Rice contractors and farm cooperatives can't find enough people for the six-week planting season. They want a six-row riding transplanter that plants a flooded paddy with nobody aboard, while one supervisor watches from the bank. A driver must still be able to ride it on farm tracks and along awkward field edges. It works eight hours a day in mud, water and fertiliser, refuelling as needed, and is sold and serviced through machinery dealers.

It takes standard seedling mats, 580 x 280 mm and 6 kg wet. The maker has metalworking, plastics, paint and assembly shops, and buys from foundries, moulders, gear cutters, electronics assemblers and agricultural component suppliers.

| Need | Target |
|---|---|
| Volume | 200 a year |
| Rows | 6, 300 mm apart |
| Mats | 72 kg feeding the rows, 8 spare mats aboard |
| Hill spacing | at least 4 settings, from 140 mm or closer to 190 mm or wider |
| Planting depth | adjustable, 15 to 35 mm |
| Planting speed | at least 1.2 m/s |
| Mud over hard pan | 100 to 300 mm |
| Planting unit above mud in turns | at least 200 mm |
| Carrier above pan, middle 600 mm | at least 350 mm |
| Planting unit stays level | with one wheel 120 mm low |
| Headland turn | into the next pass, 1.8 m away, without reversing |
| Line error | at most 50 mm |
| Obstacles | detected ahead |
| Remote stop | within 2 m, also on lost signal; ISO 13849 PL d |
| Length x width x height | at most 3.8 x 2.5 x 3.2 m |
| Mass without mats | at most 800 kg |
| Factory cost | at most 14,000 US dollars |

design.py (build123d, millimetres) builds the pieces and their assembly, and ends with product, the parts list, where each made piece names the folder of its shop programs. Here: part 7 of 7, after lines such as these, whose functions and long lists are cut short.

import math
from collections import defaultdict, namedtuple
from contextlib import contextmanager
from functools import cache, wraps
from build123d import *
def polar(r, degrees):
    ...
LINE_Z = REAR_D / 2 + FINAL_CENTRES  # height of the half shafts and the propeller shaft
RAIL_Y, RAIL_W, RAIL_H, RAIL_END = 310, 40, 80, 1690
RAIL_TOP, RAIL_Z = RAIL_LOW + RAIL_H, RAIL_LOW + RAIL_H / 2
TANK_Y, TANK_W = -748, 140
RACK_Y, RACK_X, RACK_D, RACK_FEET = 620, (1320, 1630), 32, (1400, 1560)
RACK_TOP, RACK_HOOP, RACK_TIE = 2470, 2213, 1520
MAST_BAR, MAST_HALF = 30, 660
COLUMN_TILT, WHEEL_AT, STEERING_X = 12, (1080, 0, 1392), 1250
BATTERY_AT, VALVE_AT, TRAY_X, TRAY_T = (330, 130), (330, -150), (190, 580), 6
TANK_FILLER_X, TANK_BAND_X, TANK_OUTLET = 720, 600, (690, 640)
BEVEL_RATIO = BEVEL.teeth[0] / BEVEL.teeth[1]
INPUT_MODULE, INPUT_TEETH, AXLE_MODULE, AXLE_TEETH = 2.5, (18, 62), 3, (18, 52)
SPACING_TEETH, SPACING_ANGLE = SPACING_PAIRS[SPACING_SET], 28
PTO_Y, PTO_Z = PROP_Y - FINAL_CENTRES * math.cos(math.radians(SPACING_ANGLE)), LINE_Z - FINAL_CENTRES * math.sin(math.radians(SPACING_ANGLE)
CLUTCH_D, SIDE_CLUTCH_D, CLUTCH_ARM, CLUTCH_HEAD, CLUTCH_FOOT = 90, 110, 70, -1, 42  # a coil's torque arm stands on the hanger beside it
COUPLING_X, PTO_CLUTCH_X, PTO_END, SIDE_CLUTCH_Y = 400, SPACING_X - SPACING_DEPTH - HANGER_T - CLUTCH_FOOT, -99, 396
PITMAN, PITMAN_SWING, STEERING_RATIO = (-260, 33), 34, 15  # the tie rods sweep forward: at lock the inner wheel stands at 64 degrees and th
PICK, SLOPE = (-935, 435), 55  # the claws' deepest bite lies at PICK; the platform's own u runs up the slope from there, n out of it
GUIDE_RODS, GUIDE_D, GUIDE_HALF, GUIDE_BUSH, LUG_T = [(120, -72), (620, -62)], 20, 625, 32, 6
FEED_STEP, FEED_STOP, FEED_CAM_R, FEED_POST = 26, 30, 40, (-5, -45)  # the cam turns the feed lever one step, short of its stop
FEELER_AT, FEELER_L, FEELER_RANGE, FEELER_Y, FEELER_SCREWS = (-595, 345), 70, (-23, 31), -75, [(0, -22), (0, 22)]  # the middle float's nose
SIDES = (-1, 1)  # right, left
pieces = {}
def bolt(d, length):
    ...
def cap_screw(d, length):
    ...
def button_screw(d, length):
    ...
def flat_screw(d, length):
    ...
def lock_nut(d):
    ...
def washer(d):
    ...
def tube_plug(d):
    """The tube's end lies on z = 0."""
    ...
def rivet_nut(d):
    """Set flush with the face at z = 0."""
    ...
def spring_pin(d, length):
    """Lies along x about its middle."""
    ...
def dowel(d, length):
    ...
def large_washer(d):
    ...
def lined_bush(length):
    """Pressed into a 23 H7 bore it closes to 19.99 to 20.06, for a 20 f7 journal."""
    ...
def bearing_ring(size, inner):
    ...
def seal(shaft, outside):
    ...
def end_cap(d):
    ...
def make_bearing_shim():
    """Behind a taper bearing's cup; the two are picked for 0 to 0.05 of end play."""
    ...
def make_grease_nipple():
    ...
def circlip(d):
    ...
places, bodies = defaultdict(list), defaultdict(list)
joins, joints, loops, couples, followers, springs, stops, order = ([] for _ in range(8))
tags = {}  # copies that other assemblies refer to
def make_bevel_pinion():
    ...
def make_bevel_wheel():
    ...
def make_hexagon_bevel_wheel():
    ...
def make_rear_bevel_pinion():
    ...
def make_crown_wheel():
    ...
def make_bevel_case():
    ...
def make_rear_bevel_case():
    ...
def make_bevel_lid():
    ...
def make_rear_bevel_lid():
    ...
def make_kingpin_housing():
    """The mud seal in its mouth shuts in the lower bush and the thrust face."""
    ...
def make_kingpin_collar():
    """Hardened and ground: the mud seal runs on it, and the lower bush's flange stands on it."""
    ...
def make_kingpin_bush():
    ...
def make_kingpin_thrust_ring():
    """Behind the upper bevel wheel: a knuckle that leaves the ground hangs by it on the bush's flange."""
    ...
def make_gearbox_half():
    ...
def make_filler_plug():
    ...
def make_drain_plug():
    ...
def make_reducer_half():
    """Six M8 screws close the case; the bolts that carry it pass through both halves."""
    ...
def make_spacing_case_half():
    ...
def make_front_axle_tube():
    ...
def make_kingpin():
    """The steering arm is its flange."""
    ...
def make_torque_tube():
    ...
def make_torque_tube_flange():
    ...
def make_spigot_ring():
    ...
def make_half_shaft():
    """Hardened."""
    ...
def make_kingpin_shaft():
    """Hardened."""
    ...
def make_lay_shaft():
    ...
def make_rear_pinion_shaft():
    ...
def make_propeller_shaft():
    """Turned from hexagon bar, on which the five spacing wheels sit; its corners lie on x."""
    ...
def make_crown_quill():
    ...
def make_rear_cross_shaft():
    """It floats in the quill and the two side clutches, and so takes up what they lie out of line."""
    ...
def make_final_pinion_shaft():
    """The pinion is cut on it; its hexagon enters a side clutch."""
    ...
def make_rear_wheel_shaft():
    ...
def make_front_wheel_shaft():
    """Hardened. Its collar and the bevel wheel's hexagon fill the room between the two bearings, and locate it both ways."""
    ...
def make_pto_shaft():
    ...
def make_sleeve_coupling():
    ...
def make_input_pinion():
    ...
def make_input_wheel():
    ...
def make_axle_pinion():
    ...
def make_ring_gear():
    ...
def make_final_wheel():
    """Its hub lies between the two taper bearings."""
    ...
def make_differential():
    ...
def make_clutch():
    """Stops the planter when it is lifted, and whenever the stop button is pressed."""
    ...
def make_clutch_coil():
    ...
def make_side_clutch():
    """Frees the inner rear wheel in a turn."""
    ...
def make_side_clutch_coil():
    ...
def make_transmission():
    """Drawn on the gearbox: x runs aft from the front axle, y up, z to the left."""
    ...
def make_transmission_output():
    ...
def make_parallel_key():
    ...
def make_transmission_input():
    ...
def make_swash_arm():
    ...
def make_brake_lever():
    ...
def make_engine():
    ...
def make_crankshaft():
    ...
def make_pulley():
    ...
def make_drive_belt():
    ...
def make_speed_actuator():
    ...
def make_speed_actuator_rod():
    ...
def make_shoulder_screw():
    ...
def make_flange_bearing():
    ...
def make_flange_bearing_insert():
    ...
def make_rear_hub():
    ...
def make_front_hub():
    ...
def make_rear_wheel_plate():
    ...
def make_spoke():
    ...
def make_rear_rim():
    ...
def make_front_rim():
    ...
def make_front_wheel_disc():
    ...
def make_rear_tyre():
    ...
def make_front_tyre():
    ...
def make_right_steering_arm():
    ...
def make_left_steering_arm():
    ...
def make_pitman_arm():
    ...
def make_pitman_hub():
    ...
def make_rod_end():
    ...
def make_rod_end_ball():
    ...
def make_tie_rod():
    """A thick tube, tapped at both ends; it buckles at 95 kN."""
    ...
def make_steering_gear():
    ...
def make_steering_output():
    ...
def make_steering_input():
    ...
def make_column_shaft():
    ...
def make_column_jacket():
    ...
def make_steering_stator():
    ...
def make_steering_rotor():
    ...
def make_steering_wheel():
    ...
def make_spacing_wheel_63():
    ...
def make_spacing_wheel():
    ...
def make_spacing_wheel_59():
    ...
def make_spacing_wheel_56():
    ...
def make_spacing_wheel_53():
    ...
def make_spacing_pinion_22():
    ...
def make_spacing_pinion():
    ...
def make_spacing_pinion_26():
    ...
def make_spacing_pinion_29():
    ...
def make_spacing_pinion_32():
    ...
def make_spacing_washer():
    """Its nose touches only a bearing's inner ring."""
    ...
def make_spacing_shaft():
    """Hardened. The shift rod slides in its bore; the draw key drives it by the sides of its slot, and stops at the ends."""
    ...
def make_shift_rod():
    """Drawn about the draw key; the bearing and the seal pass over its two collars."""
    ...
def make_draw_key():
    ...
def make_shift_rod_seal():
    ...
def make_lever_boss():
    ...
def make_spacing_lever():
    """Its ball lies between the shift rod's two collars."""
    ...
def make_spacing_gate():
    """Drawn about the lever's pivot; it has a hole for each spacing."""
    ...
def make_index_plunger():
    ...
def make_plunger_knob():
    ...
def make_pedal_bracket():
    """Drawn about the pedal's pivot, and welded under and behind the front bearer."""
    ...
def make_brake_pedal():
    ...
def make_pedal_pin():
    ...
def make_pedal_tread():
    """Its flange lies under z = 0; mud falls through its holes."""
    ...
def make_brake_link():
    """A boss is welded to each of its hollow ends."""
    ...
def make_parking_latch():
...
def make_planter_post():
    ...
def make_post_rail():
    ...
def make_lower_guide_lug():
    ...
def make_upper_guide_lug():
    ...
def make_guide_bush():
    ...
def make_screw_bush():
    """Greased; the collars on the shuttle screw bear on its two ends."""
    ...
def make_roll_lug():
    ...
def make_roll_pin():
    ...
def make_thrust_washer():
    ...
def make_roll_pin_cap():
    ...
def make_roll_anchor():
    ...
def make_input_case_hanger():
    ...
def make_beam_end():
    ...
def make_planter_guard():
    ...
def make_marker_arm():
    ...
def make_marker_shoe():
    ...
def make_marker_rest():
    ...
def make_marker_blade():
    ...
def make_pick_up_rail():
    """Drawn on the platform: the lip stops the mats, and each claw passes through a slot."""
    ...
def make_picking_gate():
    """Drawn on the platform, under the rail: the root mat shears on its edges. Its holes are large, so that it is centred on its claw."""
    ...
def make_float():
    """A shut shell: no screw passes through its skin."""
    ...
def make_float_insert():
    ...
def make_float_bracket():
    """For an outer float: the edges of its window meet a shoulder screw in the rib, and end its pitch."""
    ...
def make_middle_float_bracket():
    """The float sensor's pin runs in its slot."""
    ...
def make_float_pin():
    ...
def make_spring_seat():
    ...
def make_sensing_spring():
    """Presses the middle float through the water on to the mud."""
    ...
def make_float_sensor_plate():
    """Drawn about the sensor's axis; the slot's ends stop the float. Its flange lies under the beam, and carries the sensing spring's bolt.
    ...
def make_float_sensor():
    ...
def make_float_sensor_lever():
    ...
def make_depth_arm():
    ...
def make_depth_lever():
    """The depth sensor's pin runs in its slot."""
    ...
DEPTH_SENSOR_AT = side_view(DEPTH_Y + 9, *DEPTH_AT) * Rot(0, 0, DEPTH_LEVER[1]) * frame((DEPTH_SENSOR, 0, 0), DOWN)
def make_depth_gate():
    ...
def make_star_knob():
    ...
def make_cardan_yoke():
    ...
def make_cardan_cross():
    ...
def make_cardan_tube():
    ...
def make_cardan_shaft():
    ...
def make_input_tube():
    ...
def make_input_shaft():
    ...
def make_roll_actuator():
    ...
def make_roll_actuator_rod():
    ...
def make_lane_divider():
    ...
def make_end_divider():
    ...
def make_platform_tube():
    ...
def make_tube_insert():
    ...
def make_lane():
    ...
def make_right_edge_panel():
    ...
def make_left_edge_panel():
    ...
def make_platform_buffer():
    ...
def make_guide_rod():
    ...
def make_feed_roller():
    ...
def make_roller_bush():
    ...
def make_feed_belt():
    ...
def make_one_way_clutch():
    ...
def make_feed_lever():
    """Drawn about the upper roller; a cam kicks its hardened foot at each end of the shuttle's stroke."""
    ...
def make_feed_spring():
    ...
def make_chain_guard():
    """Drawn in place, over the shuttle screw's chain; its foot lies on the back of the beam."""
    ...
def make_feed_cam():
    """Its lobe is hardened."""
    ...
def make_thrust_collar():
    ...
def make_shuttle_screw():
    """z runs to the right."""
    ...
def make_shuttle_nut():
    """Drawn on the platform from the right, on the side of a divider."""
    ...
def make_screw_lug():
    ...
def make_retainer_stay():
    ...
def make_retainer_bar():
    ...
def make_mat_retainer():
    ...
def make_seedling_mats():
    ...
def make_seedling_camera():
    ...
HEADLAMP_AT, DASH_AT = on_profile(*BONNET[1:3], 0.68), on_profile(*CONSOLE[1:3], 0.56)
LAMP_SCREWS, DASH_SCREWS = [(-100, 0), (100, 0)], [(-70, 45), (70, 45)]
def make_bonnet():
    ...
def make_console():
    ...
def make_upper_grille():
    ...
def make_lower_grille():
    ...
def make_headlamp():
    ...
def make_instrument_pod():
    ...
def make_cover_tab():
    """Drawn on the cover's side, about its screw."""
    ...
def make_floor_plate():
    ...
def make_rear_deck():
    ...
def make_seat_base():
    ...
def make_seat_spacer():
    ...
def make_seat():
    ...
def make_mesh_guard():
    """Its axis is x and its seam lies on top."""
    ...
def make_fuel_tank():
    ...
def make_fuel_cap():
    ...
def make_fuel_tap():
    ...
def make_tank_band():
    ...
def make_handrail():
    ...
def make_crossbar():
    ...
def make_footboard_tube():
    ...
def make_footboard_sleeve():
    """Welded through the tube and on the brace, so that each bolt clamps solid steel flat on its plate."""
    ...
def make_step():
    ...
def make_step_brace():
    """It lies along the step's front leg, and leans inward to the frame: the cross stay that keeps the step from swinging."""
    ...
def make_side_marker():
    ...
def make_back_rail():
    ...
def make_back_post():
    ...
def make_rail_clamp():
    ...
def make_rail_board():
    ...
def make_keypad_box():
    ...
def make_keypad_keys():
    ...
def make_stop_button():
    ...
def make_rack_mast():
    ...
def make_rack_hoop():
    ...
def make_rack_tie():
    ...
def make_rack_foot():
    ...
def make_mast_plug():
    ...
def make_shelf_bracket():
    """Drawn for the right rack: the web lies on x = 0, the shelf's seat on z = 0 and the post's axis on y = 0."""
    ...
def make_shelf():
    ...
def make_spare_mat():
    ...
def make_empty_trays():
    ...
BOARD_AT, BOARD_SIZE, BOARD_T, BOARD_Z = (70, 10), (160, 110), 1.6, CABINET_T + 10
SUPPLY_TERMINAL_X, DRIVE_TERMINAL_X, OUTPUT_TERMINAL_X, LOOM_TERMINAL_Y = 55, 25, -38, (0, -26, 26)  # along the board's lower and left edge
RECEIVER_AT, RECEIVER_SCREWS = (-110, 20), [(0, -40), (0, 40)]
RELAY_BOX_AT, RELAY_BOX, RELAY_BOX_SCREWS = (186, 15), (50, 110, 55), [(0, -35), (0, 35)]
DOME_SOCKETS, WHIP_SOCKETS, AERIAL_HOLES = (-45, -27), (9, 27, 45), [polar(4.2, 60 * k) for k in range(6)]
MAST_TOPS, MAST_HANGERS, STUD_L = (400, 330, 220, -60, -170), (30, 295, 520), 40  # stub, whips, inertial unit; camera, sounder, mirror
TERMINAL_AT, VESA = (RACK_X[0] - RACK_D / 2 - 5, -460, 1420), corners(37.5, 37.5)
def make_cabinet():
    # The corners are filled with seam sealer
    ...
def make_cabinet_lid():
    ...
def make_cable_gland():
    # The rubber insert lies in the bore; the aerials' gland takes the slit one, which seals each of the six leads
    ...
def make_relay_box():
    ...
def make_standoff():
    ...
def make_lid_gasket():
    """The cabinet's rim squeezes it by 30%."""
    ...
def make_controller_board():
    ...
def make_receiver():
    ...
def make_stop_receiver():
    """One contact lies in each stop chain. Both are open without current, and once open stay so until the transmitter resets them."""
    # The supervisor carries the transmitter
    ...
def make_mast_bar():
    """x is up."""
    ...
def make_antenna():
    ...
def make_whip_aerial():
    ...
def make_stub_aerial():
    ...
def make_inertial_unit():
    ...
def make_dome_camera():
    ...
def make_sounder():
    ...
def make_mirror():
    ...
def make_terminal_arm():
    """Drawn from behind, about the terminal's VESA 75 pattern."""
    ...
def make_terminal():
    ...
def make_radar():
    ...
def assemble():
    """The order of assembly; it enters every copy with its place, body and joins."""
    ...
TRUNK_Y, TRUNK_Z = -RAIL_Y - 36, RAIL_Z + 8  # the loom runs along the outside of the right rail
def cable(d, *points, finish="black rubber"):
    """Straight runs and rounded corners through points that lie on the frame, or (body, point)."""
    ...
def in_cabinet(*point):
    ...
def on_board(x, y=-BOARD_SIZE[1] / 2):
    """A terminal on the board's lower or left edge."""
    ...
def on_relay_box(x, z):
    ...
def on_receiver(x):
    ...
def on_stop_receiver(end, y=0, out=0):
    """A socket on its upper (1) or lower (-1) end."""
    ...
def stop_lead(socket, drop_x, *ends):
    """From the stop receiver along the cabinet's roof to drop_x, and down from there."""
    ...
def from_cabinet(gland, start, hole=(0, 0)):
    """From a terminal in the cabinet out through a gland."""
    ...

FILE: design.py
def looms():
    # Ties hold the looms to the tubes, sealed plugs part them at the units, and each thin branch has its in-line fuse
    left_edge = -BOARD_SIZE[0] / 2
    receiver_terminal, stop_terminal, beside_board = on_board(left_edge, LOOM_TERMINAL_Y[0]), on_board(left_edge, LOOM_TERMINAL_Y[2]), BOARD_AT[0] + left_edge - 32
    trunk = lambda x, lane=0: (x, TRUNK_Y - 14 * (lane % 2), TRUNK_Z + 14 * (lane // 2) - 7)
    to_trunk = lambda x, lane: [(x, -570, 790), (x, -570, 705), (1270, -420, 700), trunk(1200, lane)]
    posts = [(BATTERY_AT[0] + BATTERY_POST[0], BATTERY_AT[1] + s * BATTERY_POST[1], RAIL_TOP + TRAY_T + BATTERY[2]) for s in SIDES]
    on_platform = lambda *p: ("shuttle", (PLATFORM * Pos(*p)).position)
    on_ram = lambda x, z, y=0: ("lift cylinder", (RAM_AT * Pos(x, y, z)).position)
    fork, junction, bay, mast = (1335, -450, 930), (1343, -205, 790), (1345, -RAIL_Y, 737), (RACK_X[0] - 30, -RACK_Y)
    on_handrail = (431, -920, 1262)
    on_link, link_end, coil_y, feeler_y = ("upper link", (-120, -75, 890)), ("upper link", (-330, -75, 850)), SIDE_CLUTCH_Y + 9, FEELER_Y - LUG_T - 11
    found = []
    for k, (colour, gland, (x, y, z)) in enumerate(zip(("red rubber", "black rubber"), ("plus", "minus"), posts)):
        stud_x = 15 - 20 * k
        found += [cable(8, *from_cabinet(gland, on_relay_box(stud_x, 45)), *to_trunk(1305 + 10 * k, 2 + k), trunk(600, 2 + k), (450, -350, 735 + 10 * k), (x + 40, -250, 880 + 10 * k), *[(x - 25, -35, z + 30)] * k, (x - 24, y - 70, z + 22), (x - 24, y, z), finish=colour),
                  cable(5, *[in_cabinet(*p) for p in (on_relay_box(stud_x, 20), (RELAY_BOX_AT[0] + stud_x, -75 + 8 * k, 20), (BOARD_AT[0] + SUPPLY_TERMINAL_X + 5 - 10 * k, -75 + 8 * k, 20), on_board(SUPPLY_TERMINAL_X + 5 - 10 * k))], finish=colour),
                  cable(9, (x, y, z), (x, y + 8, z + 25), (x + 60 - 40 * k, y + 60, z + 30), (375 - 35 * k, 320, z + 10 * k), (420 + 15 * k, 340, 860), (470, 345 + 12 * k, 730), (620, 345 + 12 * k, 690), (1240, 345 + 12 * k, 690), (1335, 345 + 12 * k, 722), (1400 + 20 * k, 290, 735), (1420 + 20 * k, 130, 735), finish=colour)]
    found += [
        cable(12, *from_cabinet("steering", on_relay_box(-18, 46)), (1350, -500, 915), (1300, -410, 950), (1215, -270, 1080), (1115, -150, 1275), (1100, -85, 1299)),  # steering motor
        cable(10, *from_cabinet("actuators", on_relay_box(-18, 32)), (1385, -565, 880), *to_trunk(1330, 0), trunk(700), trunk(480), (300, -352, 720), (190, -290, 810), (50, -110, 915), on_link),
        cable(7, on_link, link_end, ("roll actuator", (-400, -90, 900)), ("roll actuator", (-424, -90, 938))),
        cable(5, trunk(725), (695, -346, 640), (690, -300, 618), (685, -200, 618), (660, -100, 620), (655, 60, 560), ("speed actuator", (640, 98, 474))),
        cable(12, *from_cabinet("chassis", on_board(OUTPUT_TERMINAL_X + 18)), (1425, -565, 875), *to_trunk(1347, 1), trunk(660, 1), trunk(480, 1), (400, -358, 735), (345, -310, 775), (VALVE_AT[0], VALVE_AT[1] - 100, 780)),  # lift valve
        cable(4, trunk(745, 1), (715, -350, 640), (705, -300, 622), (700, -100, 640), (700, 90, 670), (743, 120, 670)),  # speed sensor
        cable(4, trunk(480, 1), (430, -362, 620), (PTO_CLUTCH_X + 9, -360, 540), (PTO_CLUTCH_X + 9, PTO_Y - CLUTCH_D / 2, PTO_Z)),
        cable(4, trunk(480, 1), (200, -360, 660), (100, -coil_y, 600), (SIDE_CLUTCH_D / 2, -coil_y, LINE_Z)),
        cable(4, trunk(480, 1), (260, -356, 660), (210, -350, 626), (200, -300, 626), (180, 0, 626), (120, 380, 610), (SIDE_CLUTCH_D / 2, coil_y, LINE_Z)),
        cable(4, trunk(1200, 1), (1230, -350, 622), (1245, -280, 622), (STEERING_X, -54, 622)),  # steering angle
        cable(6, trunk(480, 1), (300, -364, 722), (190, -300, 820), (50, -120, 920), on_link),  # CAN and supply to the planter's sensors
        cable(4, on_link, on_ram(RAM_SENSOR - 50, 45, 75), on_ram(RAM_SENSOR, 56, 25), on_ram(RAM_SENSOR, RAM_TUBE / 2 + 14)),  # lift height
        cable(4, on_link, link_end, ("hitch", (-470, -120, 720)), ("planter", (-545, -130, 440)), ("planter", (FEELER_AT[0] + 65, feeler_y, FEELER_AT[1])), ("planter", (FEELER_AT[0] + 28, feeler_y, FEELER_AT[1]))),  # float sensor
        cable(4, *[("planter", p) for p in ((-545, -130, 440), (-590, -240, 530), *((DEPTH_SENSOR_AT * Pos(x, 0, z)).position for x, z in ((48, 50), (46, 11), (28, 11))))]),  # depth sensor
        cable(7, *from_cabinet("keypad", on_board(left_edge, LOOM_TERMINAL_Y[2])), (1440, -562, 860), *to_trunk(1364, 1), trunk(890, 1), (855, -420, 688), (850, -860, 694), (780, -930, 690), (680, -920, 735), (530, -926, 925), (480, -924, 1105), on_handrail, (330, -930, 1435), (255, -936, 1560), (250, -936, 1590)),  # keypad
        cable(5, on_handrail, (332, -932, 1347), (227, -934, 1449), (152, -936, 1562), (150, -936, 1590)),  # stop button
        stop_lead("supply", beside_board, (beside_board, *receiver_terminal[1:]), receiver_terminal),  # plus and minus from J4
        stop_lead("buttons", beside_board, (beside_board, *stop_terminal[1:]), stop_terminal),  # three cores: both chains in from the buttons, and the first back to the relay's coil at J6
        stop_lead("contactor", RELAY_BOX_AT[0], (RELAY_BOX_AT[0], RELAY_BOX_AT[1] + RELAY_BOX[1] / 2, 30)),  # the second chain, on to the contactor's coil
        cable(10, *from_cabinet("console", on_board(DRIVE_TERMINAL_X)), (1480, -505, 900), fork),
        cable(6, fork, (1290, -400, 1050), (1335, -365, 1290), (TERMINAL_AT[0], -360, 1380)),
        cable(8, fork, (1322, -572, 810), (1322, -572, 712), (1340, -400, 732), bay, (1345, -235, 738), junction),
        cable(7, junction, (1325, -130, 880), (1260, -50, 1030), *[(DASH_AT * Pos(0, DASH_SCREWS[0][1], z)).position for z in (-35, 0)]),
        cable(4, junction, (1400, -200, 900), (1520, -110, 965), (1630, -50, 945), *[(HEADLAMP_AT * Pos(0, 0, z)).position for z in (-35, 0)]),
        cable(4, junction, (1390, -190, 850), (1430, -140, 860)),  # engine stop and starter
        cable(10, *from_cabinet("mast", on_board(OUTPUT_TERMINAL_X)), (1380, -580, 890), (1300, -600, 915), (*mast, 1000), (*mast, 1500), (*mast, 2400), (1292, -570, 2480), (1290, -300, 2485), (1250, MAST_TOPS[4], 2515), (1282, MAST_TOPS[4], 2515)),  # inertial unit
        cable(5, (1290, -300, 2485), (1295, -100, 2484), (1250, MAST_HANGERS[0], 2450), (1282, MAST_HANGERS[0], 2450)),  # camera
        cable(4, (1295, -100, 2484), (1297, 240, 2484), (1313, MAST_HANGERS[1], 2440)),  # sounder
        cable(6, *from_cabinet("radar", on_board(left_edge, LOOM_TERMINAL_Y[1])), (1560, -540, 890), (1680, -540, 900), (RADAR_AT[0] - 60, -540, RADAR_AT[1])),
        cable(5, in_cabinet(*on_board(left_edge, 0)), in_cabinet(RECEIVER_AT[0] + 60, BOARD_AT[1], BOARD_Z + 8)),
        cable(8, (TANK_OUTLET[0], TANK_Y + TANK_W / 2 + 30, TANK_OUTLET[1]), (TANK_OUTLET[0], -600, 660), (760, -420, 700), (860, -376, 700), (1240, -376, 700), (1340, -375, 722), (1360, -310, 737), (1370, -235, 740), (1385, -200, 800), (1430, -150, 820)),  # fuel
    ]
    top = RACK_TOP + MAST_BAR
    aerials = [(RACK_X[0] - 24, s * RACK_Y, top + 34) for s in SIDES] + [(RACK_X[0] - 10, y, top + 12) for y in MAST_TOPS[:4]]
    starts = [*([on_receiver(x)] for x in DOME_SOCKETS), [on_stop_receiver(-1), on_stop_receiver(-1, out=22)], *([on_receiver(x)] for x in WHIP_SOCKETS)]
    for k, ((*plug, start), hole, (x, y, z)) in enumerate(zip(starts, AERIAL_HOLES, aerials)):  # the leads of two domes, the stub and three whips; the stub serves the stop receiver alone
        u, v = mast[0] - 9 - 4.5 * (k // 3), mast[1] + 4.5 * (k % 3 - 1)
        along_bar = [(u, -560, top - 4 - 4.5 * (k % 3)), (u + 8, y - 70, top - 4 - 4.5 * (k % 3))] if k else []
        found.append(cable(4, *[in_cabinet(*p) for p in plug], *from_cabinet("aerials", start, hole), (1560, -575, 870 + 4 * k), (1400, -584, 858 + 4 * k), (u + 6, v + 18, 895), (u, v, 1000), (u, v, 2400), *along_bar, (x - 14, y, z - 12 * (k < 2)), (x, y, z)))
    for k, s in enumerate(SIDES):
        found += [
            cable(4, on_link, ("upper link", (-200, 0, 910)), ("upper link", (-300, 75, 885)), on_platform(760, 90, -95), on_platform(760, 946 * s, -95), on_platform(800, 946 * s, 40), on_platform(868, 940 * s, 140), on_platform(846, 900 * s, 178)),  # seedling camera
            cable(12, (743, 150 + 25 * k, 600), (600, 120 + 25 * k, 635), (340, 20 + 25 * k, 655), (230, -28 + 16 * k, 695), (230, -28 + 16 * k, 740), (235 - 16 * k, -100, 765 + 25 * k), (VALVE_AT[0] - 55, VALVE_AT[1], 750 + 35 * k)),  # oil to and from the valve
            cable(12, (847, 120 + 25 * k, 650), (1110 + 50 * k, 120 + 25 * k, 650), (STEERING_X + polar(54, 150 - 35 * k)[0], polar(54, 150 - 35 * k)[1], 650)),  # oil to and from the steering booster
            cable(12, (VALVE_AT[0] + 20 * s, VALVE_AT[1], RAIL_TOP + TRAY_T + 85), (280 + 20 * s, -130, 880), (140, -40 + 20 * k, 945), (20, 14 * k, 945), *[on_ram(130, 60)] * k, on_ram(RAM_PORTS[k] - 10, 65), on_ram(RAM_PORTS[k], 35)),  # oil to the ram
        ]
    return found


if __name__ == "__main__":
    assemble()
    assembly = Compound(children=[
        places["Rear beam"][0] * make_rear_beam(),  # Rear beam-1
        *[at * make_chassis_rail() for at in places["Chassis rail"]],  # Chassis rail
        places["Front beam"][0] * make_front_beam(),  # Front beam-1
        places["Engine cradle"][0] * make_engine_cradle(),  # Engine cradle-1
        places["Steering plate"][0] * make_steering_plate(),  # Steering plate-1
        places["Battery tray"][0] * make_battery_tray(),  # Battery tray-1
        places["Actuator post"][0] * make_actuator_post(),  # Actuator post-1
        places["Rear case hanger"][0] * make_rear_case_hanger(),  # Rear case hanger-1
        places["Take off hanger"][0] * make_take_off_hanger(),  # Take off hanger-1
        places["Pto hanger"][0] * make_pto_hanger(),  # Pto hanger-1
        places["Spacing hanger"][0] * make_spacing_hanger(),  # Spacing hanger-1
        *[at * make_final_drive_hanger() for at in places["Final drive hanger"]],  # Final drive hanger
        *[at * make_lift_tower() for at in places["Lift tower"]],  # Lift tower
        *[at * make_axle_pad() for at in places["Axle pad"]],  # Axle pad
        *[at * make_towing_eye() for at in places["Towing eye"]],  # Towing eye
        *[at * make_rack_arm() for at in places["Rack arm"]],  # Rack arm
        *[at * make_crush_sleeve() for at in places["Crush sleeve"]],  # Crush sleeve
        *[at * make_deck_post() for at in places["Deck post"]],  # Deck post
        *[at * make_ram_boss() for at in places["Ram boss"]],  # Ram boss
        places["Bumper"][0] * make_bumper(),  # Bumper-1
        places["Centre marker"][0] * make_centre_marker(),  # Centre marker-1
        places["Heel bearer"][0] * make_heel_bearer(),  # Heel bearer-1
        places["Spacing gate"][0] * make_spacing_gate(),  # Spacing gate-1
        *[at * make_bearer() for at in places["Bearer"]],  # Bearer
        *[at * make_bearer_end() for at in places["Bearer end"]],  # Bearer end
        *[at * make_floor_stringer() for at in places["Floor stringer"]],  # Floor stringer
        places["Gearbox hanger"][0] * make_gearbox_hanger(),  # Gearbox hanger-1
        places["Pedal bracket"][0] * make_pedal_bracket(),  # Pedal bracket-1
        *[at * make_link_boss() for at in places["Link boss"]],  # Link boss
        places["Tank cradle"][0] * make_tank_cradle(),  # Tank cradle-1
        places["Sensor arm"][0] * make_sensor_arm(),  # Sensor arm-1
        places["Tow hook"][0] * make_tow_hook(),  # Tow hook-1
        places["Marker tip"][0] * make_marker_tip(),  # Marker tip-1
        *[at * rivet_nut(6) for at in places["Rivet nut M6"]],  # Rivet nut M6
        places["Differential"][0] * make_differential(),  # Differential-1
        places["Ring gear"][0] * make_ring_gear(),  # Ring gear-1
        *[at * cap_screw(8, 25) for at in places["Cap screw M8x25"]],  # Cap screw M8x25
        places["Lay shaft"][0] * make_lay_shaft(),  # Lay shaft-1
        places["Axle pinion"][0] * make_axle_pinion(),  # Axle pinion-1
        *[at * spring_pin(8, 40) for at in places["Spring pin 8x40"]],  # Spring pin 8x40
        places["Input wheel"][0] * make_input_wheel(),  # Input wheel-1
        *[at * bearing_ring(6007, True) for at in places["Bearing 6007 inner ring"]],  # Bearing 6007 inner ring
        *[at * bearing_ring(6007, False) for at in places["Bearing 6007 outer ring"]],  # Bearing 6007 outer ring
        *[at * bearing_ring(3005, True) for at in places["Bearing 3005 inner ring"]],  # Bearing 3005 inner ring
        *[at * bearing_ring(3005, False) for at in places["Bearing 3005 outer ring"]],  # Bearing 3005 outer ring
        *[at * bearing_ring(6005, True) for at in places["Bearing 6005 inner ring"]],  # Bearing 6005 inner ring
        *[at * bearing_ring(6005, False) for at in places["Bearing 6005 outer ring"]],  # Bearing 6005 outer ring
        *[at * make_gearbox_half() for at in places["Gearbox half"]],  # Gearbox half
        *[at * dowel(6, 16) for at in places["Dowel 6x16"]],  # Dowel 6x16
        *[at * end_cap(58) for at in places["End cap 58"]],  # End cap 58
        *[at * cap_screw(8, 110) for at in places["Cap screw M8x110"]],  # Cap screw M8x110
        places["Filler plug"][0] * make_filler_plug(),  # Filler plug-1
        places["Drain plug"][0] * make_drain_plug(),  # Drain plug-1
        places["Transmission output"][0] * make_transmission_output(),  # Transmission output-1
        places["Transmission input"][0] * make_transmission_input(),  # Transmission input-1
        places["Swash arm"][0] * make_swash_arm(),  # Swash arm-1
        places["Brake lever"][0] * make_brake_lever(),  # Brake lever-1
        places["Transmission"][0] * make_transmission(),  # Transmission-1
        places["Input pinion"][0] * make_input_pinion(),  # Input pinion-1
        *[at * make_parallel_key() for at in places["Parallel key"]],  # Parallel key
        *[at * make_pulley() for at in places["Pulley"]],  # Pulley
        *[at * large_washer(12) for at in places["Large washer M12"]],  # Large washer M12
        *[at * bolt(12, 20) for at in places["Bolt M12x20"]],  # Bolt M12x20
        places["Spigot ring"][0] * make_spigot_ring(),  # Spigot ring-1
        *[at * seal(25, 40) for at in places["Shaft seal 25x40"]],  # Shaft seal 25x40
        *[at * make_bevel_pinion() for at in places["Bevel pinion"]],  # Bevel pinion
        *[at * large_washer(8) for at in places["Large washer M8"]],  # Large washer M8
        *[at * bolt(8, 16) for at in places["Bolt M8x16"]],  # Bolt M8x16
        *[at * make_bevel_case() for at in places["Bevel case"]],  # Bevel case
        *[at * end_cap(40) for at in places["End cap 40"]],  # End cap 40
        places["Propeller shaft"][0] * make_propeller_shaft(),  # Propeller shaft-1
        places["Spacing wheel 63"][0] * make_spacing_wheel_63(),  # Spacing wheel 63-1
        places["Spacing wheel"][0] * make_spacing_wheel(),  # Spacing wheel-1
        places["Spacing wheel 59"][0] * make_spacing_wheel_59(),  # Spacing wheel 59-1
        places["Spacing wheel 56"][0] * make_spacing_wheel_56(),  # Spacing wheel 56-1
        places["Spacing wheel 53"][0] * make_spacing_wheel_53(),  # Spacing wheel 53-1
        *[at * make_spacing_washer() for at in places["Spacing washer"]],  # Spacing washer
        places["Spacing shaft"][0] * make_spacing_shaft(),  # Spacing shaft-1
        places["Shift rod seal"][0] * make_shift_rod_seal(),  # Shift rod seal-1
        places["Shift rod"][0] * make_shift_rod(),  # Shift rod-1
        places["Draw key"][0] * make_draw_key(),  # Draw key-1
        places["Spacing pinion 22"][0] * make_spacing_pinion_22(),  # Spacing pinion 22-1
        places["Spacing pinion"][0] * make_spacing_pinion(),  # Spacing pinion-1
        places["Spacing pinion 26"][0] * make_spacing_pinion_26(),  # Spacing pinion 26-1
        places["Spacing pinion 29"][0] * make_spacing_pinion_29(),  # Spacing pinion 29-1
        places["Spacing pinion 32"][0] * make_spacing_pinion_32(),  # Spacing pinion 32-1
        *[at * make_spacing_case_half() for at in places["Spacing case half"]],  # Spacing case half
        *[at * cap_screw(8, 90) for at in places["Cap screw M8x90"]],  # Cap screw M8x90
        *[at * make_bevel_lid() for at in places["Bevel lid"]],  # Bevel lid
        *[at * make_bevel_wheel() for at in places["Bevel wheel"]],  # Bevel wheel
        places["Spring pin 10x40"][0] * spring_pin(10, 40),  # Spring pin 10x40-1
        places["Clutch"][0] * make_clutch(),  # Clutch-1
        places["Clutch coil"][0] * make_clutch_coil(),  # Clutch coil-1
        places["Sleeve coupling"][0] * make_sleeve_coupling(),  # Sleeve coupling-1
        places["Rear bevel case"][0] * make_rear_bevel_case(),  # Rear bevel case-1
        *[at * bearing_ring(6008, True) for at in places["Bearing 6008 inner ring"]],  # Bearing 6008 inner ring
        *[at * bearing_ring(6008, False) for at in places["Bearing 6008 outer ring"]],  # Bearing 6008 outer ring
        places["Rear pinion shaft"][0] * make_rear_pinion_shaft(),  # Rear pinion shaft-1
        places["Torque tube"][0] * make_torque_tube(),  # Torque tube-1
        places["Torque tube flange"][0] * make_torque_tube_flange(),  # Torque tube flange-1
        places["Bearing 1007 inner ring"][0] * bearing_ring(1007, True),  # Bearing 1007 inner ring-1
        places["Bearing 1007 outer ring"][0] * bearing_ring(1007, False),  # Bearing 1007 outer ring-1
        places["Shaft seal 35x62"][0] * seal(35, 62),  # Shaft seal 35x62-1
        places["Rear bevel pinion"][0] * make_rear_bevel_pinion(),  # Rear bevel pinion-1
        places["Spring pin 12x50"][0] * spring_pin(12, 50),  # Spring pin 12x50-1
        *[at * bolt(12, 35) for at in places["Bolt M12x35"]],  # Bolt M12x35
        places["Crown quill"][0] * make_crown_quill(),  # Crown quill-1
        places["Crown wheel"][0] * make_crown_wheel(),  # Crown wheel-1
        places["Rear bevel lid"][0] * make_rear_bevel_lid(),  # Rear bevel lid-1
        *[at * seal(40, 55) for at in places["Shaft seal 40x55"]],  # Shaft seal 40x55
        places["Rear cross shaft"][0] * make_rear_cross_shaft(),  # Rear cross shaft-1
        *[at * make_side_clutch() for at in places["Side clutch"]],  # Side clutch
        *[at * make_side_clutch_coil() for at in places["Side clutch coil"]],  # Side clutch coil
        *[at * make_half_shaft() for at in places["Half shaft"]],  # Half shaft
        *[at * make_front_axle_tube() for at in places["Front axle tube"]],  # Front axle tube
        *[at * seal(25, 47) for at in places["Shaft seal 25x47"]],  # Shaft seal 25x47
        *[at * make_front_wheel_shaft() for at in places["Front wheel shaft"]],  # Front wheel shaft
        *[at * make_kingpin_shaft() for at in places["Kingpin shaft"]],  # Kingpin shaft
        *[at * make_kingpin() for at in places["Kingpin"]],  # Kingpin
        places["Right steering arm"][0] * make_right_steering_arm(),  # Right steering arm-1
        *[at * make_kingpin_collar() for at in places["Kingpin collar"]],  # Kingpin collar
        *[at * bolt(8, 30) for at in places["Bolt M8x30"]],  # Bolt M8x30
        *[at * make_kingpin_housing() for at in places["Kingpin housing"]],  # Kingpin housing
        *[at * make_kingpin_bush() for at in places["Kingpin bush"]],  # Kingpin bush
        *[at * seal(70, 85) for at in places["Shaft seal 70x85"]],  # Shaft seal 70x85
        *[at * make_grease_nipple() for at in places["Grease nipple"]],  # Grease nipple
        *[at * make_hexagon_bevel_wheel() for at in places["Hexagon bevel wheel"]],  # Hexagon bevel wheel
        *[at * make_kingpin_thrust_ring() for at in places["Kingpin thrust ring"]],  # Kingpin thrust ring
        places["Left steering arm"][0] * make_left_steering_arm(),  # Left steering arm-1
        *[at * cap_screw(8, 120) for at in places["Cap screw M8x120"]],  # Cap screw M8x120
        *[at * cap_screw(10, 150) for at in places["Cap screw M10x150"]],  # Cap screw M10x150
        *[at * bolt(8, 50) for at in places["Bolt M8x50"]],  # Bolt M8x50
        places["Spacing lever"][0] * make_spacing_lever(),  # Spacing lever-1
        *[at * make_lever_boss() for at in places["Lever boss"]],  # Lever boss
        *[at * make_shoulder_screw() for at in places["Shoulder screw"]],  # Shoulder screw
        *[at * make_rear_wheel_shaft() for at in places["Rear wheel shaft"]],  # Rear wheel shaft
        *[at * make_final_wheel() for at in places["Final wheel"]],  # Final wheel
        *[at * make_final_pinion_shaft() for at in places["Final pinion shaft"]],  # Final pinion shaft
        *[at * make_reducer_half() for at in places["Reducer half"]],  # Reducer half
        *[at * bearing_ring(32007, True) for at in places["Bearing 32007 inner ring"]],  # Bearing 32007 inner ring
        *[at * bearing_ring(32007, False) for at in places["Bearing 32007 outer ring"]],  # Bearing 32007 outer ring
        *[at * make_bearing_shim() for at in places["Bearing shim"]],  # Bearing shim
        *[at * cap_screw(8, 65) for at in places["Cap screw M8x65"]],  # Cap screw M8x65
        *[at * dowel(10, 45) for at in places["Dowel 10x45"]],  # Dowel 10x45
        *[at * end_cap(47) for at in places["End cap 47"]],  # End cap 47
        *[at * seal(35, 47) for at in places["Shaft seal 35x47"]],  # Shaft seal 35x47
        *[at * washer(12) for at in places["Washer M12"]],  # Washer M12
        *[at * bolt(12, 110) for at in places["Bolt M12x110"]],  # Bolt M12x110
        places["Flange bearing"][0] * make_flange_bearing(),  # Flange bearing-1
        places["Flange bearing insert"][0] * make_flange_bearing_insert(),  # Flange bearing insert-1
        places["Pto shaft"][0] * make_pto_shaft(),  # Pto shaft-1
        places["Steering input"][0] * make_steering_input(),  # Steering input-1
        places["Steering output"][0] * make_steering_output(),  # Steering output-1
        places["Steering gear"][0] * make_steering_gear(),  # Steering gear-1
        places["Pitman arm"][0] * make_pitman_arm(),  # Pitman arm-1
        places["Pitman hub"][0] * make_pitman_hub(),  # Pitman hub-1
        *[at * make_tie_rod() for at in places["Tie rod"]],  # Tie rod
        *[at * make_rod_end() for at in places["Rod end"]],  # Rod end
        *[at * make_rod_end_ball() for at in places["Rod end ball"]],  # Rod end ball
        *[at * lock_nut(12) for at in places["Lock nut M12"]],  # Lock nut M12
        *[at * bolt(12, 55) for at in places["Bolt M12x55"]],  # Bolt M12x55
        *[at * lined_bush(15) for at in places["Lined bush 20x15"]],  # Lined bush 20x15
        places["Brake pedal"][0] * make_brake_pedal(),  # Brake pedal-1
        places["Pedal pin"][0] * make_pedal_pin(),  # Pedal pin-1
        *[at * circlip(20) for at in places["Circlip 20"]],  # Circlip 20
        places["Pedal spring"][0] * make_pedal_spring(),  # Pedal spring-1
        places["Brake link"][0] * make_brake_link(),  # Brake link-1
        places["Crankshaft"][0] * make_crankshaft(),  # Crankshaft-1
        places["Engine"][0] * make_engine(),  # Engine-1
        *[at * make_drive_belt() for at in places["Drive belt"]],  # Drive belt
        places["Speed actuator"][0] * make_speed_actuator(),  # Speed actuator-1
        places["Speed actuator rod"][0] * make_speed_actuator_rod(),  # Speed actuator rod-1
        places["Battery"][0] * make_battery(),  # Battery-1
        places["Fused terminal"][0] * make_fused_terminal(),  # Fused terminal-1
        places["Earth terminal"][0] * make_earth_terminal(),  # Earth terminal-1
        places["Battery strap"][0] * make_battery_strap(),  # Battery strap-1
        *[at * button_screw(6, 16) for at in places["Button screw M6x16"]],  # Button screw M6x16
        places["Lift valve"][0] * make_lift_valve(),  # Lift valve-1
        *[at * make_rear_hub() for at in places["Rear hub"]],  # Rear hub
        *[at * make_rear_wheel_plate() for at in places["Rear wheel plate"]],  # Rear wheel plate
        *[at * make_spoke() for at in places["Spoke"]],  # Spoke
        *[at * make_rear_rim() for at in places["Rear rim"]],  # Rear rim
        *[at * make_rear_tyre() for at in places["Rear tyre"]],  # Rear tyre
        *[at * make_front_hub() for at in places["Front hub"]],  # Front hub
        *[at * make_front_wheel_disc() for at in places["Front wheel disc"]],  # Front wheel disc
        *[at * make_front_rim() for at in places["Front rim"]],  # Front rim
        *[at * make_front_tyre() for at in places["Front tyre"]],  # Front tyre
        *[at * make_lower_link_bar() for at in places["Lower link bar"]],  # Lower link bar
        *[at * make_lower_link_tie() for at in places["Lower link tie"]],  # Lower link tie
        *[at * make_long_lift_pin() for at in places["Long lift pin"]],  # Long lift pin
        *[at * spring_pin(6, 34) for at in places["Spring pin 6x34"]],  # Spring pin 6x34
        places["Lift cylinder"][0] * make_lift_cylinder(),  # Lift cylinder-1
        places["Lift rod"][0] * make_lift_rod(),  # Lift rod-1
        *[at * make_upper_link_bar() for at in places["Upper link bar"]],  # Upper link bar
        places["Upper link tie"][0] * make_upper_link_tie(),  # Upper link tie-1
        *[at * make_short_lift_pin() for at in places["Short lift pin"]],  # Short lift pin
        places["Roll sleeve"][0] * make_roll_sleeve(),  # Roll sleeve-1
        *[at * make_hitch_web() for at in places["Hitch web"]],  # Hitch web
        *[at * make_hitch_cheek() for at in places["Hitch cheek"]],  # Hitch cheek
        places["Hitch horn"][0] * make_hitch_horn(),  # Hitch horn-1
        *[at * make_roll_bush() for at in places["Roll bush"]],  # Roll bush
        places["Planter beam"][0] * make_planter_beam(),  # Planter beam-1
        *[at * make_planter_rib() for at in places["Planter rib"]],  # Planter rib
        *[at * make_rail_tab() for at in places["Rail tab"]],  # Rail tab
        *[at * make_roll_lug() for at in places["Roll lug"]],  # Roll lug
        places["Roll pin"][0] * make_roll_pin(),  # Roll pin-1
        places["Input case hanger"][0] * make_input_case_hanger(),  # Input case hanger-1
        places["Float sensor plate"][0] * make_float_sensor_plate(),  # Float sensor plate-1
        places["Depth gate"][0] * make_depth_gate(),  # Depth gate-1
        *[at * make_planter_post() for at in places["Planter post"]],  # Planter post
        *[at * make_lower_guide_lug() for at in places["Lower guide lug"]],  # Lower guide lug
        *[at * make_upper_guide_lug() for at in places["Upper guide lug"]],  # Upper guide lug
        *[at * make_beam_end() for at in places["Beam end"]],  # Beam end
        *[at * make_planter_guard() for at in places["Planter guard"]],  # Planter guard
        places["Post rail"][0] * make_post_rail(),  # Post rail-1
        places["Roll anchor"][0] * make_roll_anchor(),  # Roll anchor-1
        *[at * make_guide_bush() for at in places["Guide bush"]],  # Guide bush
        *[at * circlip(32) for at in places["Circlip 32"]],  # Circlip 32
        *[at * tube_plug(22) for at in places["Tube plug 22"]],  # Tube plug 22
        places["Input shaft"][0] * make_input_shaft(),  # Input shaft-1
        places["Input tube"][0] * make_input_tube(),  # Input tube-1
        places["Bevel quill"][0] * make_bevel_quill(),  # Bevel quill-1
        *[at * make_input_quill() for at in places["Input quill"]],  # Input quill
        *[at * make_input_sprocket() for at in places["Input sprocket"]],  # Input sprocket
        *[at * make_rotor_shaft() for at in places["Rotor shaft"]],  # Rotor shaft
        *[at * make_sprocket() for at in places["Sprocket"]],  # Sprocket
        *[at * make_planting_chain() for at in places["Planting chain"]],  # Planting chain
        *[at * bearing_ring(6004, True) for at in places["Bearing 6004 inner ring"]],  # Bearing 6004 inner ring
        *[at * bearing_ring(6004, False) for at in places["Bearing 6004 outer ring"]],  # Bearing 6004 outer ring
        *[at * make_planting_case_half() for at in places["Planting case half"]],  # Planting case half
        *[at * make_chain_tensioner() for at in places["Chain tensioner"]],  # Chain tensioner
        *[at * lock_nut(6) for at in places["Lock nut M6"]],  # Lock nut M6
        *[at * cap_screw(6, 65) for at in places["Cap screw M6x65"]],  # Cap screw M6x65

        *[at * make_sun_gear() for at in places["Sun gear"]],  # Sun gear
        *[at * make_inner_rotor_half() for at in places["Inner rotor half"]],  # Inner rotor half
        *[at * make_idler_gear() for at in places["Idler gear"]],  # Idler gear
        *[at * make_idler_bush() for at in places["Idler bush"]],  # Idler bush
        *[at * make_planet_shaft() for at in places["Planet shaft"]],  # Planet shaft
        *[at * make_crank_pin() for at in places["Crank pin"]],  # Crank pin
        *[at * make_arm_shaft() for at in places["Arm shaft"]],  # Arm shaft
        *[at * make_outer_rotor_half() for at in places["Outer rotor half"]],  # Outer rotor half
        *[at * cap_screw(5, 45) for at in places["Cap screw M5x45"]],  # Cap screw M5x45
        *[at * spring_pin(6, 60) for at in places["Spring pin 6x60"]],  # Spring pin 6x60
        *[at * make_cam_bush() for at in places["Cam bush"]],  # Cam bush
        *[at * make_arm_cover() for at in places["Arm cover"]],  # Arm cover
        *[at * seal(20, 30) for at in places["Shaft seal 20x30"]],  # Shaft seal 20x30
        *[at * make_right_arm_housing() for at in places["Right arm housing"]],  # Right arm housing
        *[at * make_push_rod_seal() for at in places["Push rod seal"]],  # Push rod seal
        *[at * make_push_dog() for at in places["Push dog"]],  # Push dog
        *[at * make_firing_spring() for at in places["Firing spring"]],  # Firing spring
        *[at * make_push_buffer() for at in places["Push buffer"]],  # Push buffer
        *[at * make_push_rod() for at in places["Push rod"]],  # Push rod
        *[at * make_pusher() for at in places["Pusher"]],  # Pusher
        *[at * spring_pin(2, 12) for at in places["Spring pin 2x12"]],  # Spring pin 2x12
        *[at * make_claw() for at in places["Claw"]],  # Claw
        *[at * cap_screw(4, 12) for at in places["Cap screw M4x12"]],  # Cap screw M4x12
        *[at * spring_pin(5, 26) for at in places["Spring pin 5x26"]],  # Spring pin 5x26
        *[at * cap_screw(3, 30) for at in places["Cap screw M3x30"]],  # Cap screw M3x30
        *[at * make_push_spring() for at in places["Push spring"]],  # Push spring
        *[at * make_left_cam_bush() for at in places["Left cam bush"]],  # Left cam bush
        *[at * make_left_arm_housing() for at in places["Left arm housing"]],  # Left arm housing
        *[at * flat_screw(6, 70) for at in places["Countersunk screw M6x70"]],  # Countersunk screw M6x70
        places["Planter cross shaft"][0] * make_planter_cross_shaft(),  # Planter cross shaft-1
        *[at * make_depth_arm() for at in places["Depth arm"]],  # Depth arm
        places["Depth lever"][0] * make_depth_lever(),  # Depth lever-1
        places["Depth shaft"][0] * make_depth_shaft(),  # Depth shaft-1
        *[at * spring_pin(3, 32) for at in places["Spring pin 3x32"]],  # Spring pin 3x32
        places["Star knob"][0] * make_star_knob(),  # Star knob-1
        *[at * make_float_sensor_lever() for at in places["Float sensor lever"]],  # Float sensor lever
        *[at * make_float_sensor() for at in places["Float sensor"]],  # Float sensor
        *[at * button_screw(5, 12) for at in places["Button screw M5x12"]],  # Button screw M5x12
        *[at * bolt(10, 80) for at in places["Bolt M10x80"]],  # Bolt M10x80
        *[at * make_spring_seat() for at in places["Spring seat"]],  # Spring seat
        *[at * lock_nut(10) for at in places["Lock nut M10"]],  # Lock nut M10
        *[at * make_float() for at in places["Float"]],  # Float
        *[at * make_float_insert() for at in places["Float insert"]],  # Float insert
        *[at * make_float_bracket() for at in places["Float bracket"]],  # Float bracket
        *[at * make_float_pin() for at in places["Float pin"]],  # Float pin
        places["Middle float bracket"][0] * make_middle_float_bracket(),  # Middle float bracket-1
        places["Sensing spring"][0] * make_sensing_spring(),  # Sensing spring-1
        places["Pick up rail"][0] * make_pick_up_rail(),  # Pick up rail-1
        *[at * make_picking_gate() for at in places["Picking gate"]],  # Picking gate
        *[at * flat_screw(5, 16) for at in places["Countersunk screw M5x16"]],  # Countersunk screw M5x16
        *[at * lock_nut(5) for at in places["Lock nut M5"]],  # Lock nut M5
        places["Shuttle screw"][0] * make_shuttle_screw(),  # Shuttle screw-1
        places["Shuttle nut"][0] * make_shuttle_nut(),  # Shuttle nut-1
        *[at * make_feed_cam() for at in places["Feed cam"]],  # Feed cam
        *[at * make_thrust_collar() for at in places["Thrust collar"]],  # Thrust collar
        *[at * make_screw_lug() for at in places["Screw lug"]],  # Screw lug
        *[at * make_screw_bush() for at in places["Screw bush"]],  # Screw bush
        places["Hexagon sprocket"][0] * make_hexagon_sprocket(),  # Hexagon sprocket-1
        places["Screw chain"][0] * make_screw_chain(),  # Screw chain-1
        places["Chain guard"][0] * make_chain_guard(),  # Chain guard-1
        *[at * make_lane_divider() for at in places["Lane divider"]],  # Lane divider
        *[at * make_platform_tube() for at in places["Platform tube"]],  # Platform tube
        *[at * make_end_divider() for at in places["End divider"]],  # End divider
        *[at * make_roller_bush() for at in places["Roller bush"]],  # Roller bush
        *[at * make_tube_insert() for at in places["Tube insert"]],  # Tube insert
        *[at * rivet_nut(5) for at in places["Rivet nut M5"]],  # Rivet nut M5
        places["Feed lever"][0] * make_feed_lever(),  # Feed lever-1
        places["One way clutch"][0] * make_one_way_clutch(),  # One way clutch-1
        *[at * cap_screw(6, 25) for at in places["Cap screw M6x25"]],  # Cap screw M6x25
        places["Feed spring"][0] * make_feed_spring(),  # Feed spring-1
        *[at * make_feed_roller() for at in places["Feed roller"]],  # Feed roller
        *[at * make_feed_belt() for at in places["Feed belt"]],  # Feed belt
        *[at * make_lane() for at in places["Lane"]],  # Lane
        *[at * make_guide_rod() for at in places["Guide rod"]],  # Guide rod
        places["Right edge panel"][0] * make_right_edge_panel(),  # Right edge panel-1
        *[at * make_platform_buffer() for at in places["Platform buffer"]],  # Platform buffer
        *[at * washer(6) for at in places["Washer M6"]],  # Washer M6
        places["Left edge panel"][0] * make_left_edge_panel(),  # Left edge panel-1
        *[at * make_seedling_mats() for at in places["Seedling mats"]],  # Seedling mats
        places["Retainer bar"][0] * make_retainer_bar(),  # Retainer bar-1
        *[at * make_retainer_stay() for at in places["Retainer stay"]],  # Retainer stay
        *[at * make_mat_retainer() for at in places["Mat retainer"]],  # Mat retainer
        *[at * make_seedling_camera() for at in places["Seedling camera"]],  # Seedling camera
        *[at * make_marker_shoe() for at in places["Marker shoe"]],  # Marker shoe
        *[at * make_marker_rest() for at in places["Marker rest"]],  # Marker rest
        *[at * make_marker_arm() for at in places["Marker arm"]],  # Marker arm
        *[at * make_marker_blade() for at in places["Marker blade"]],  # Marker blade
        places["Thrust washer"][0] * make_thrust_washer(),  # Thrust washer-1
        *[at * make_cardan_yoke() for at in places["Cardan yoke"]],  # Cardan yoke
        *[at * make_cardan_cross() for at in places["Cardan cross"]],  # Cardan cross
        places["Cardan tube"][0] * make_cardan_tube(),  # Cardan tube-1
        places["Cardan shaft"][0] * make_cardan_shaft(),  # Cardan shaft-1
        places["Roll pin cap"][0] * make_roll_pin_cap(),  # Roll pin cap-1
        places["Roll actuator"][0] * make_roll_actuator(),  # Roll actuator-1
        places["Roll actuator rod"][0] * make_roll_actuator_rod(),  # Roll actuator rod-1
        places["Floor plate"][0] * make_floor_plate(),  # Floor plate-1
        *[at * make_cover_tab() for at in places["Cover tab"]],  # Cover tab
        places["Mesh guard"][0] * make_mesh_guard(),  # Mesh guard-1
        places["Index plunger"][0] * make_index_plunger(),  # Index plunger-1
        places["Plunger knob"][0] * make_plunger_knob(),  # Plunger knob-1
        places["Pedal tread"][0] * make_pedal_tread(),  # Pedal tread-1
        places["Parking latch"][0] * make_parking_latch(),  # Parking latch-1
        places["Column shaft"][0] * make_column_shaft(),  # Column shaft-1
        places["Column jacket"][0] * make_column_jacket(),  # Column jacket-1
        places["Console"][0] * make_console(),  # Console-1
        places["Instrument pod"][0] * make_instrument_pod(),  # Instrument pod-1
        *[at * make_stop_button() for at in places["Stop button"]],  # Stop button
        places["Steering rotor"][0] * make_steering_rotor(),  # Steering rotor-1
        places["Steering stator"][0] * make_steering_stator(),  # Steering stator-1
        places["Steering wheel"][0] * make_steering_wheel(),  # Steering wheel-1
        places["Bonnet"][0] * make_bonnet(),  # Bonnet-1
        *[at * make_upper_grille() for at in places["Upper grille"]],  # Upper grille
        *[at * make_lower_grille() for at in places["Lower grille"]],  # Lower grille
        places["Headlamp"][0] * make_headlamp(),  # Headlamp-1
        places["Fuel tank"][0] * make_fuel_tank(),  # Fuel tank-1
        places["Fuel cap"][0] * make_fuel_cap(),  # Fuel cap-1
        places["Fuel tap"][0] * make_fuel_tap(),  # Fuel tap-1
        places["Tank band"][0] * make_tank_band(),  # Tank band-1
        places["Rear deck"][0] * make_rear_deck(),  # Rear deck-1
        *[at * make_seat_spacer() for at in places["Seat spacer"]],  # Seat spacer
        places["Seat base"][0] * make_seat_base(),  # Seat base-1
        places["Seat"][0] * make_seat(),  # Seat-1
        places["Back rail"][0] * make_back_rail(),  # Back rail-1
        *[at * make_back_post() for at in places["Back post"]],  # Back post
        *[at * make_handrail() for at in places["Handrail"]],  # Handrail
        *[at * make_crossbar() for at in places["Crossbar"]],  # Crossbar
        *[at * lock_nut(8) for at in places["Lock nut M8"]],  # Lock nut M8
        *[at * make_footboard_tube() for at in places["Footboard tube"]],  # Footboard tube
        *[at * make_step() for at in places["Step"]],  # Step
        *[at * make_footboard_sleeve() for at in places["Footboard sleeve"]],  # Footboard sleeve
        *[at * make_step_brace() for at in places["Step brace"]],  # Step brace
        *[at * make_side_marker() for at in places["Side marker"]],  # Side marker
        *[at * tube_plug(32) for at in places["Tube plug 32"]],  # Tube plug 32
        *[at * make_rail_board() for at in places["Rail board"]],  # Rail board
        *[at * make_rail_clamp() for at in places["Rail clamp"]],  # Rail clamp
        places["Keypad box"][0] * make_keypad_box(),  # Keypad box-1
        places["Keypad keys"][0] * make_keypad_keys(),  # Keypad keys-1
        places["Spare mat"][0] * make_spare_mat(),  # Spare mat-1
        *[at * make_rack_foot() for at in places["Rack foot"]],  # Rack foot
        *[at * make_rack_mast() for at in places["Rack mast"]],  # Rack mast
        *[at * make_rack_hoop() for at in places["Rack hoop"]],  # Rack hoop
        *[at * make_rack_tie() for at in places["Rack tie"]],  # Rack tie
        *[at * make_mast_plug() for at in places["Mast plug"]],  # Mast plug
        places["Terminal arm"][0] * make_terminal_arm(),  # Terminal arm-1
        *[at * make_shelf_bracket() for at in places["Shelf bracket"]],  # Shelf bracket
        places["Cabinet"][0] * make_cabinet(),  # Cabinet-1
        *[at * make_standoff() for at in places["Standoff"]],  # Standoff
        *[at * make_cable_gland() for at in places["Cable gland"]],  # Cable gland
        places["Stop receiver"][0] * make_stop_receiver(),  # Stop receiver-1
        places["Relay box"][0] * make_relay_box(),  # Relay box-1
        places["Controller board"][0] * make_controller_board(),  # Controller board-1
        places["Receiver"][0] * make_receiver(),  # Receiver-1
        places["Cabinet lid"][0] * make_cabinet_lid(),  # Cabinet lid-1
        places["Lid gasket"][0] * make_lid_gasket(),  # Lid gasket-1
        places["Terminal"][0] * make_terminal(),  # Terminal-1
        places["Radar"][0] * make_radar(),  # Radar-1
        places["Mast bar"][0] * make_mast_bar(),  # Mast bar-1
        places["Stub aerial"][0] * make_stub_aerial(),  # Stub aerial-1
        *[at * make_whip_aerial() for at in places["Whip aerial"]],  # Whip aerial
        places["Inertial unit"][0] * make_inertial_unit(),  # Inertial unit-1
        places["Dome camera"][0] * make_dome_camera(),  # Dome camera-1
        places["Sounder"][0] * make_sounder(),  # Sounder-1
        places["Mirror"][0] * make_mirror(),  # Mirror-1
        *[at * make_antenna() for at in places["Antenna"]],  # Antenna
        *[at * make_shelf() for at in places["Shelf"]],  # Shelf
        *[at * flat_screw(5, 40) for at in places["Countersunk screw M5x40"]],  # Countersunk screw M5x40
        places["Empty trays"][0] * make_empty_trays(),  # Empty trays-1
    ])
    TWO_HILLS = 360 / BEVEL_RATIO ** 2 * SPACING_TEETH[0] / SPACING_TEETH[1] * INPUT_TEETH[1] / INPUT_TEETH[0]  # degrees of the transmission to one turn of the rotors
    product = {
        "name": "Driverless six-row rice transplanter",
        "yearly": 200,

        "pieces": {name: pieces[name] for name in places},
        "bodies": bodies, "joins": joins, "joints": joints, "loops": loops, "couples": couples, "followers": followers, "springs": springs, "stops": stops,
        "drives": [
            {"joint": "transmission output", "by": ["Transmission-1", "Transmission output-1"], "rated": 45, "peak": 67, "speed": 10000, "brake": True},
            {"joint": "steering", "by": ["Steering stator-1", "Steering rotor-1"], "rated": 130, "peak": 260, "speed": 40},
            {"joint": "speed lever", "by": ["Speed actuator-1", "Speed actuator rod-1"], "rated": 16, "peak": 18, "speed": 11},
            {"joint": "lift", "by": ["Lift cylinder-1", "Lift rod-1"], "rated": 1600, "peak": 1800, "speed": 25, "brake": True},
            {"joint": "planter", "by": ["Roll actuator-1", "Roll actuator rod-1"], "rated": 620, "peak": 680, "speed": 4, "brake": True},
        ],
        "rolls": {"along": [1, 0, 0], "wheels": [[name, tags[name]] for name in ("right rear wheel", "left rear wheel", "right front wheel", "left front wheel")], "driven_by": "right rear wheel"},
        "tools": [{"on": "Pick up rail-1", "at": [PICK[0], 0, PICK[1]], "payload_kg": 72}],  # twelve wet mats
        # Supply: 12 V from the 45 Ah battery and the engine's 30 A alternator, through an 80 A fuse on the positive clamp and a master switch on the negative one, on 16 mm2 leads to the relay box.
        # The relay box's 80 A contactor feeds three units with their own CAN drivers: steering motor 15 A, 30 A peak (40 A fuse, steering lead); roll actuator 12 A (20 A fuse) and speed actuator 3 A (5 A fuse) (actuator loom).
        # The board's 30 A fuse and relay feed the engine's ignition 2 A (console loom) and its MOSFET outputs: lift valve 2 x 1.5 A, planting clutch 2.5 A, side clutches 2 x 3 A (chassis loom), headlamp 1.5 A (console loom), sounder 0.5 A (mast loom); 14 A at most.
        # Stop: two hard-wired chains from 12 V at J6.1, each through one contact of the pod's button (console loom), of the handrail's button (keypad loom) and of the stop receiver, in series. The first holds the board's relay (J6.2), the second the contactor, 0.4 A.
        # Either stops the travel: the first stops the engine, opens the planting clutch and lets the spring-applied brake on; the second lets the swash arm spring to neutral.
        # The stop receiver opens both on a remote stop, or when it loses its signal or supply, whatever the path computer and the controller do; their stop over CAN is a further channel.
        # The foot brake needs no current. Its lever's switch shares the speed sensor's lead, and makes the controller end guidance and return the speed actuator to neutral.
        # Electronics: a 10 A fuse on the board, and its 5 V 1 A regulator. Receiver 1.5 A with its five aerial leads, terminal 2 A, radar 1.5 A, inertial unit, cameras, keypad, pod, and the steering angle, speed, lift height, float and depth sensors hang on CAN and on this rail, which a stop leaves on. It also feeds the stop receiver, 0.2 A, which is not on CAN.
        "cables": looms(),
        "order": order,
        "show": [{"move": {"speed lever": 20}, "seconds": 0.5}, *[{"move": {"transmission output": k * TWO_HILLS, "lift": 0, "planter": 0}, "seconds": 1, "steady": True} for k in (1, 2, 3)],
                 {"move": {"mat feed": FEED_STEP, "planter": 5}, "seconds": 0.6}, {"move": {"lift": 50, "mat feed": 0, "planter": 0}, "seconds": 1.2}, {"move": {"steering": -PITMAN_SWING}, "seconds": 1}],
        "spec": {"grams": 700000},
    }
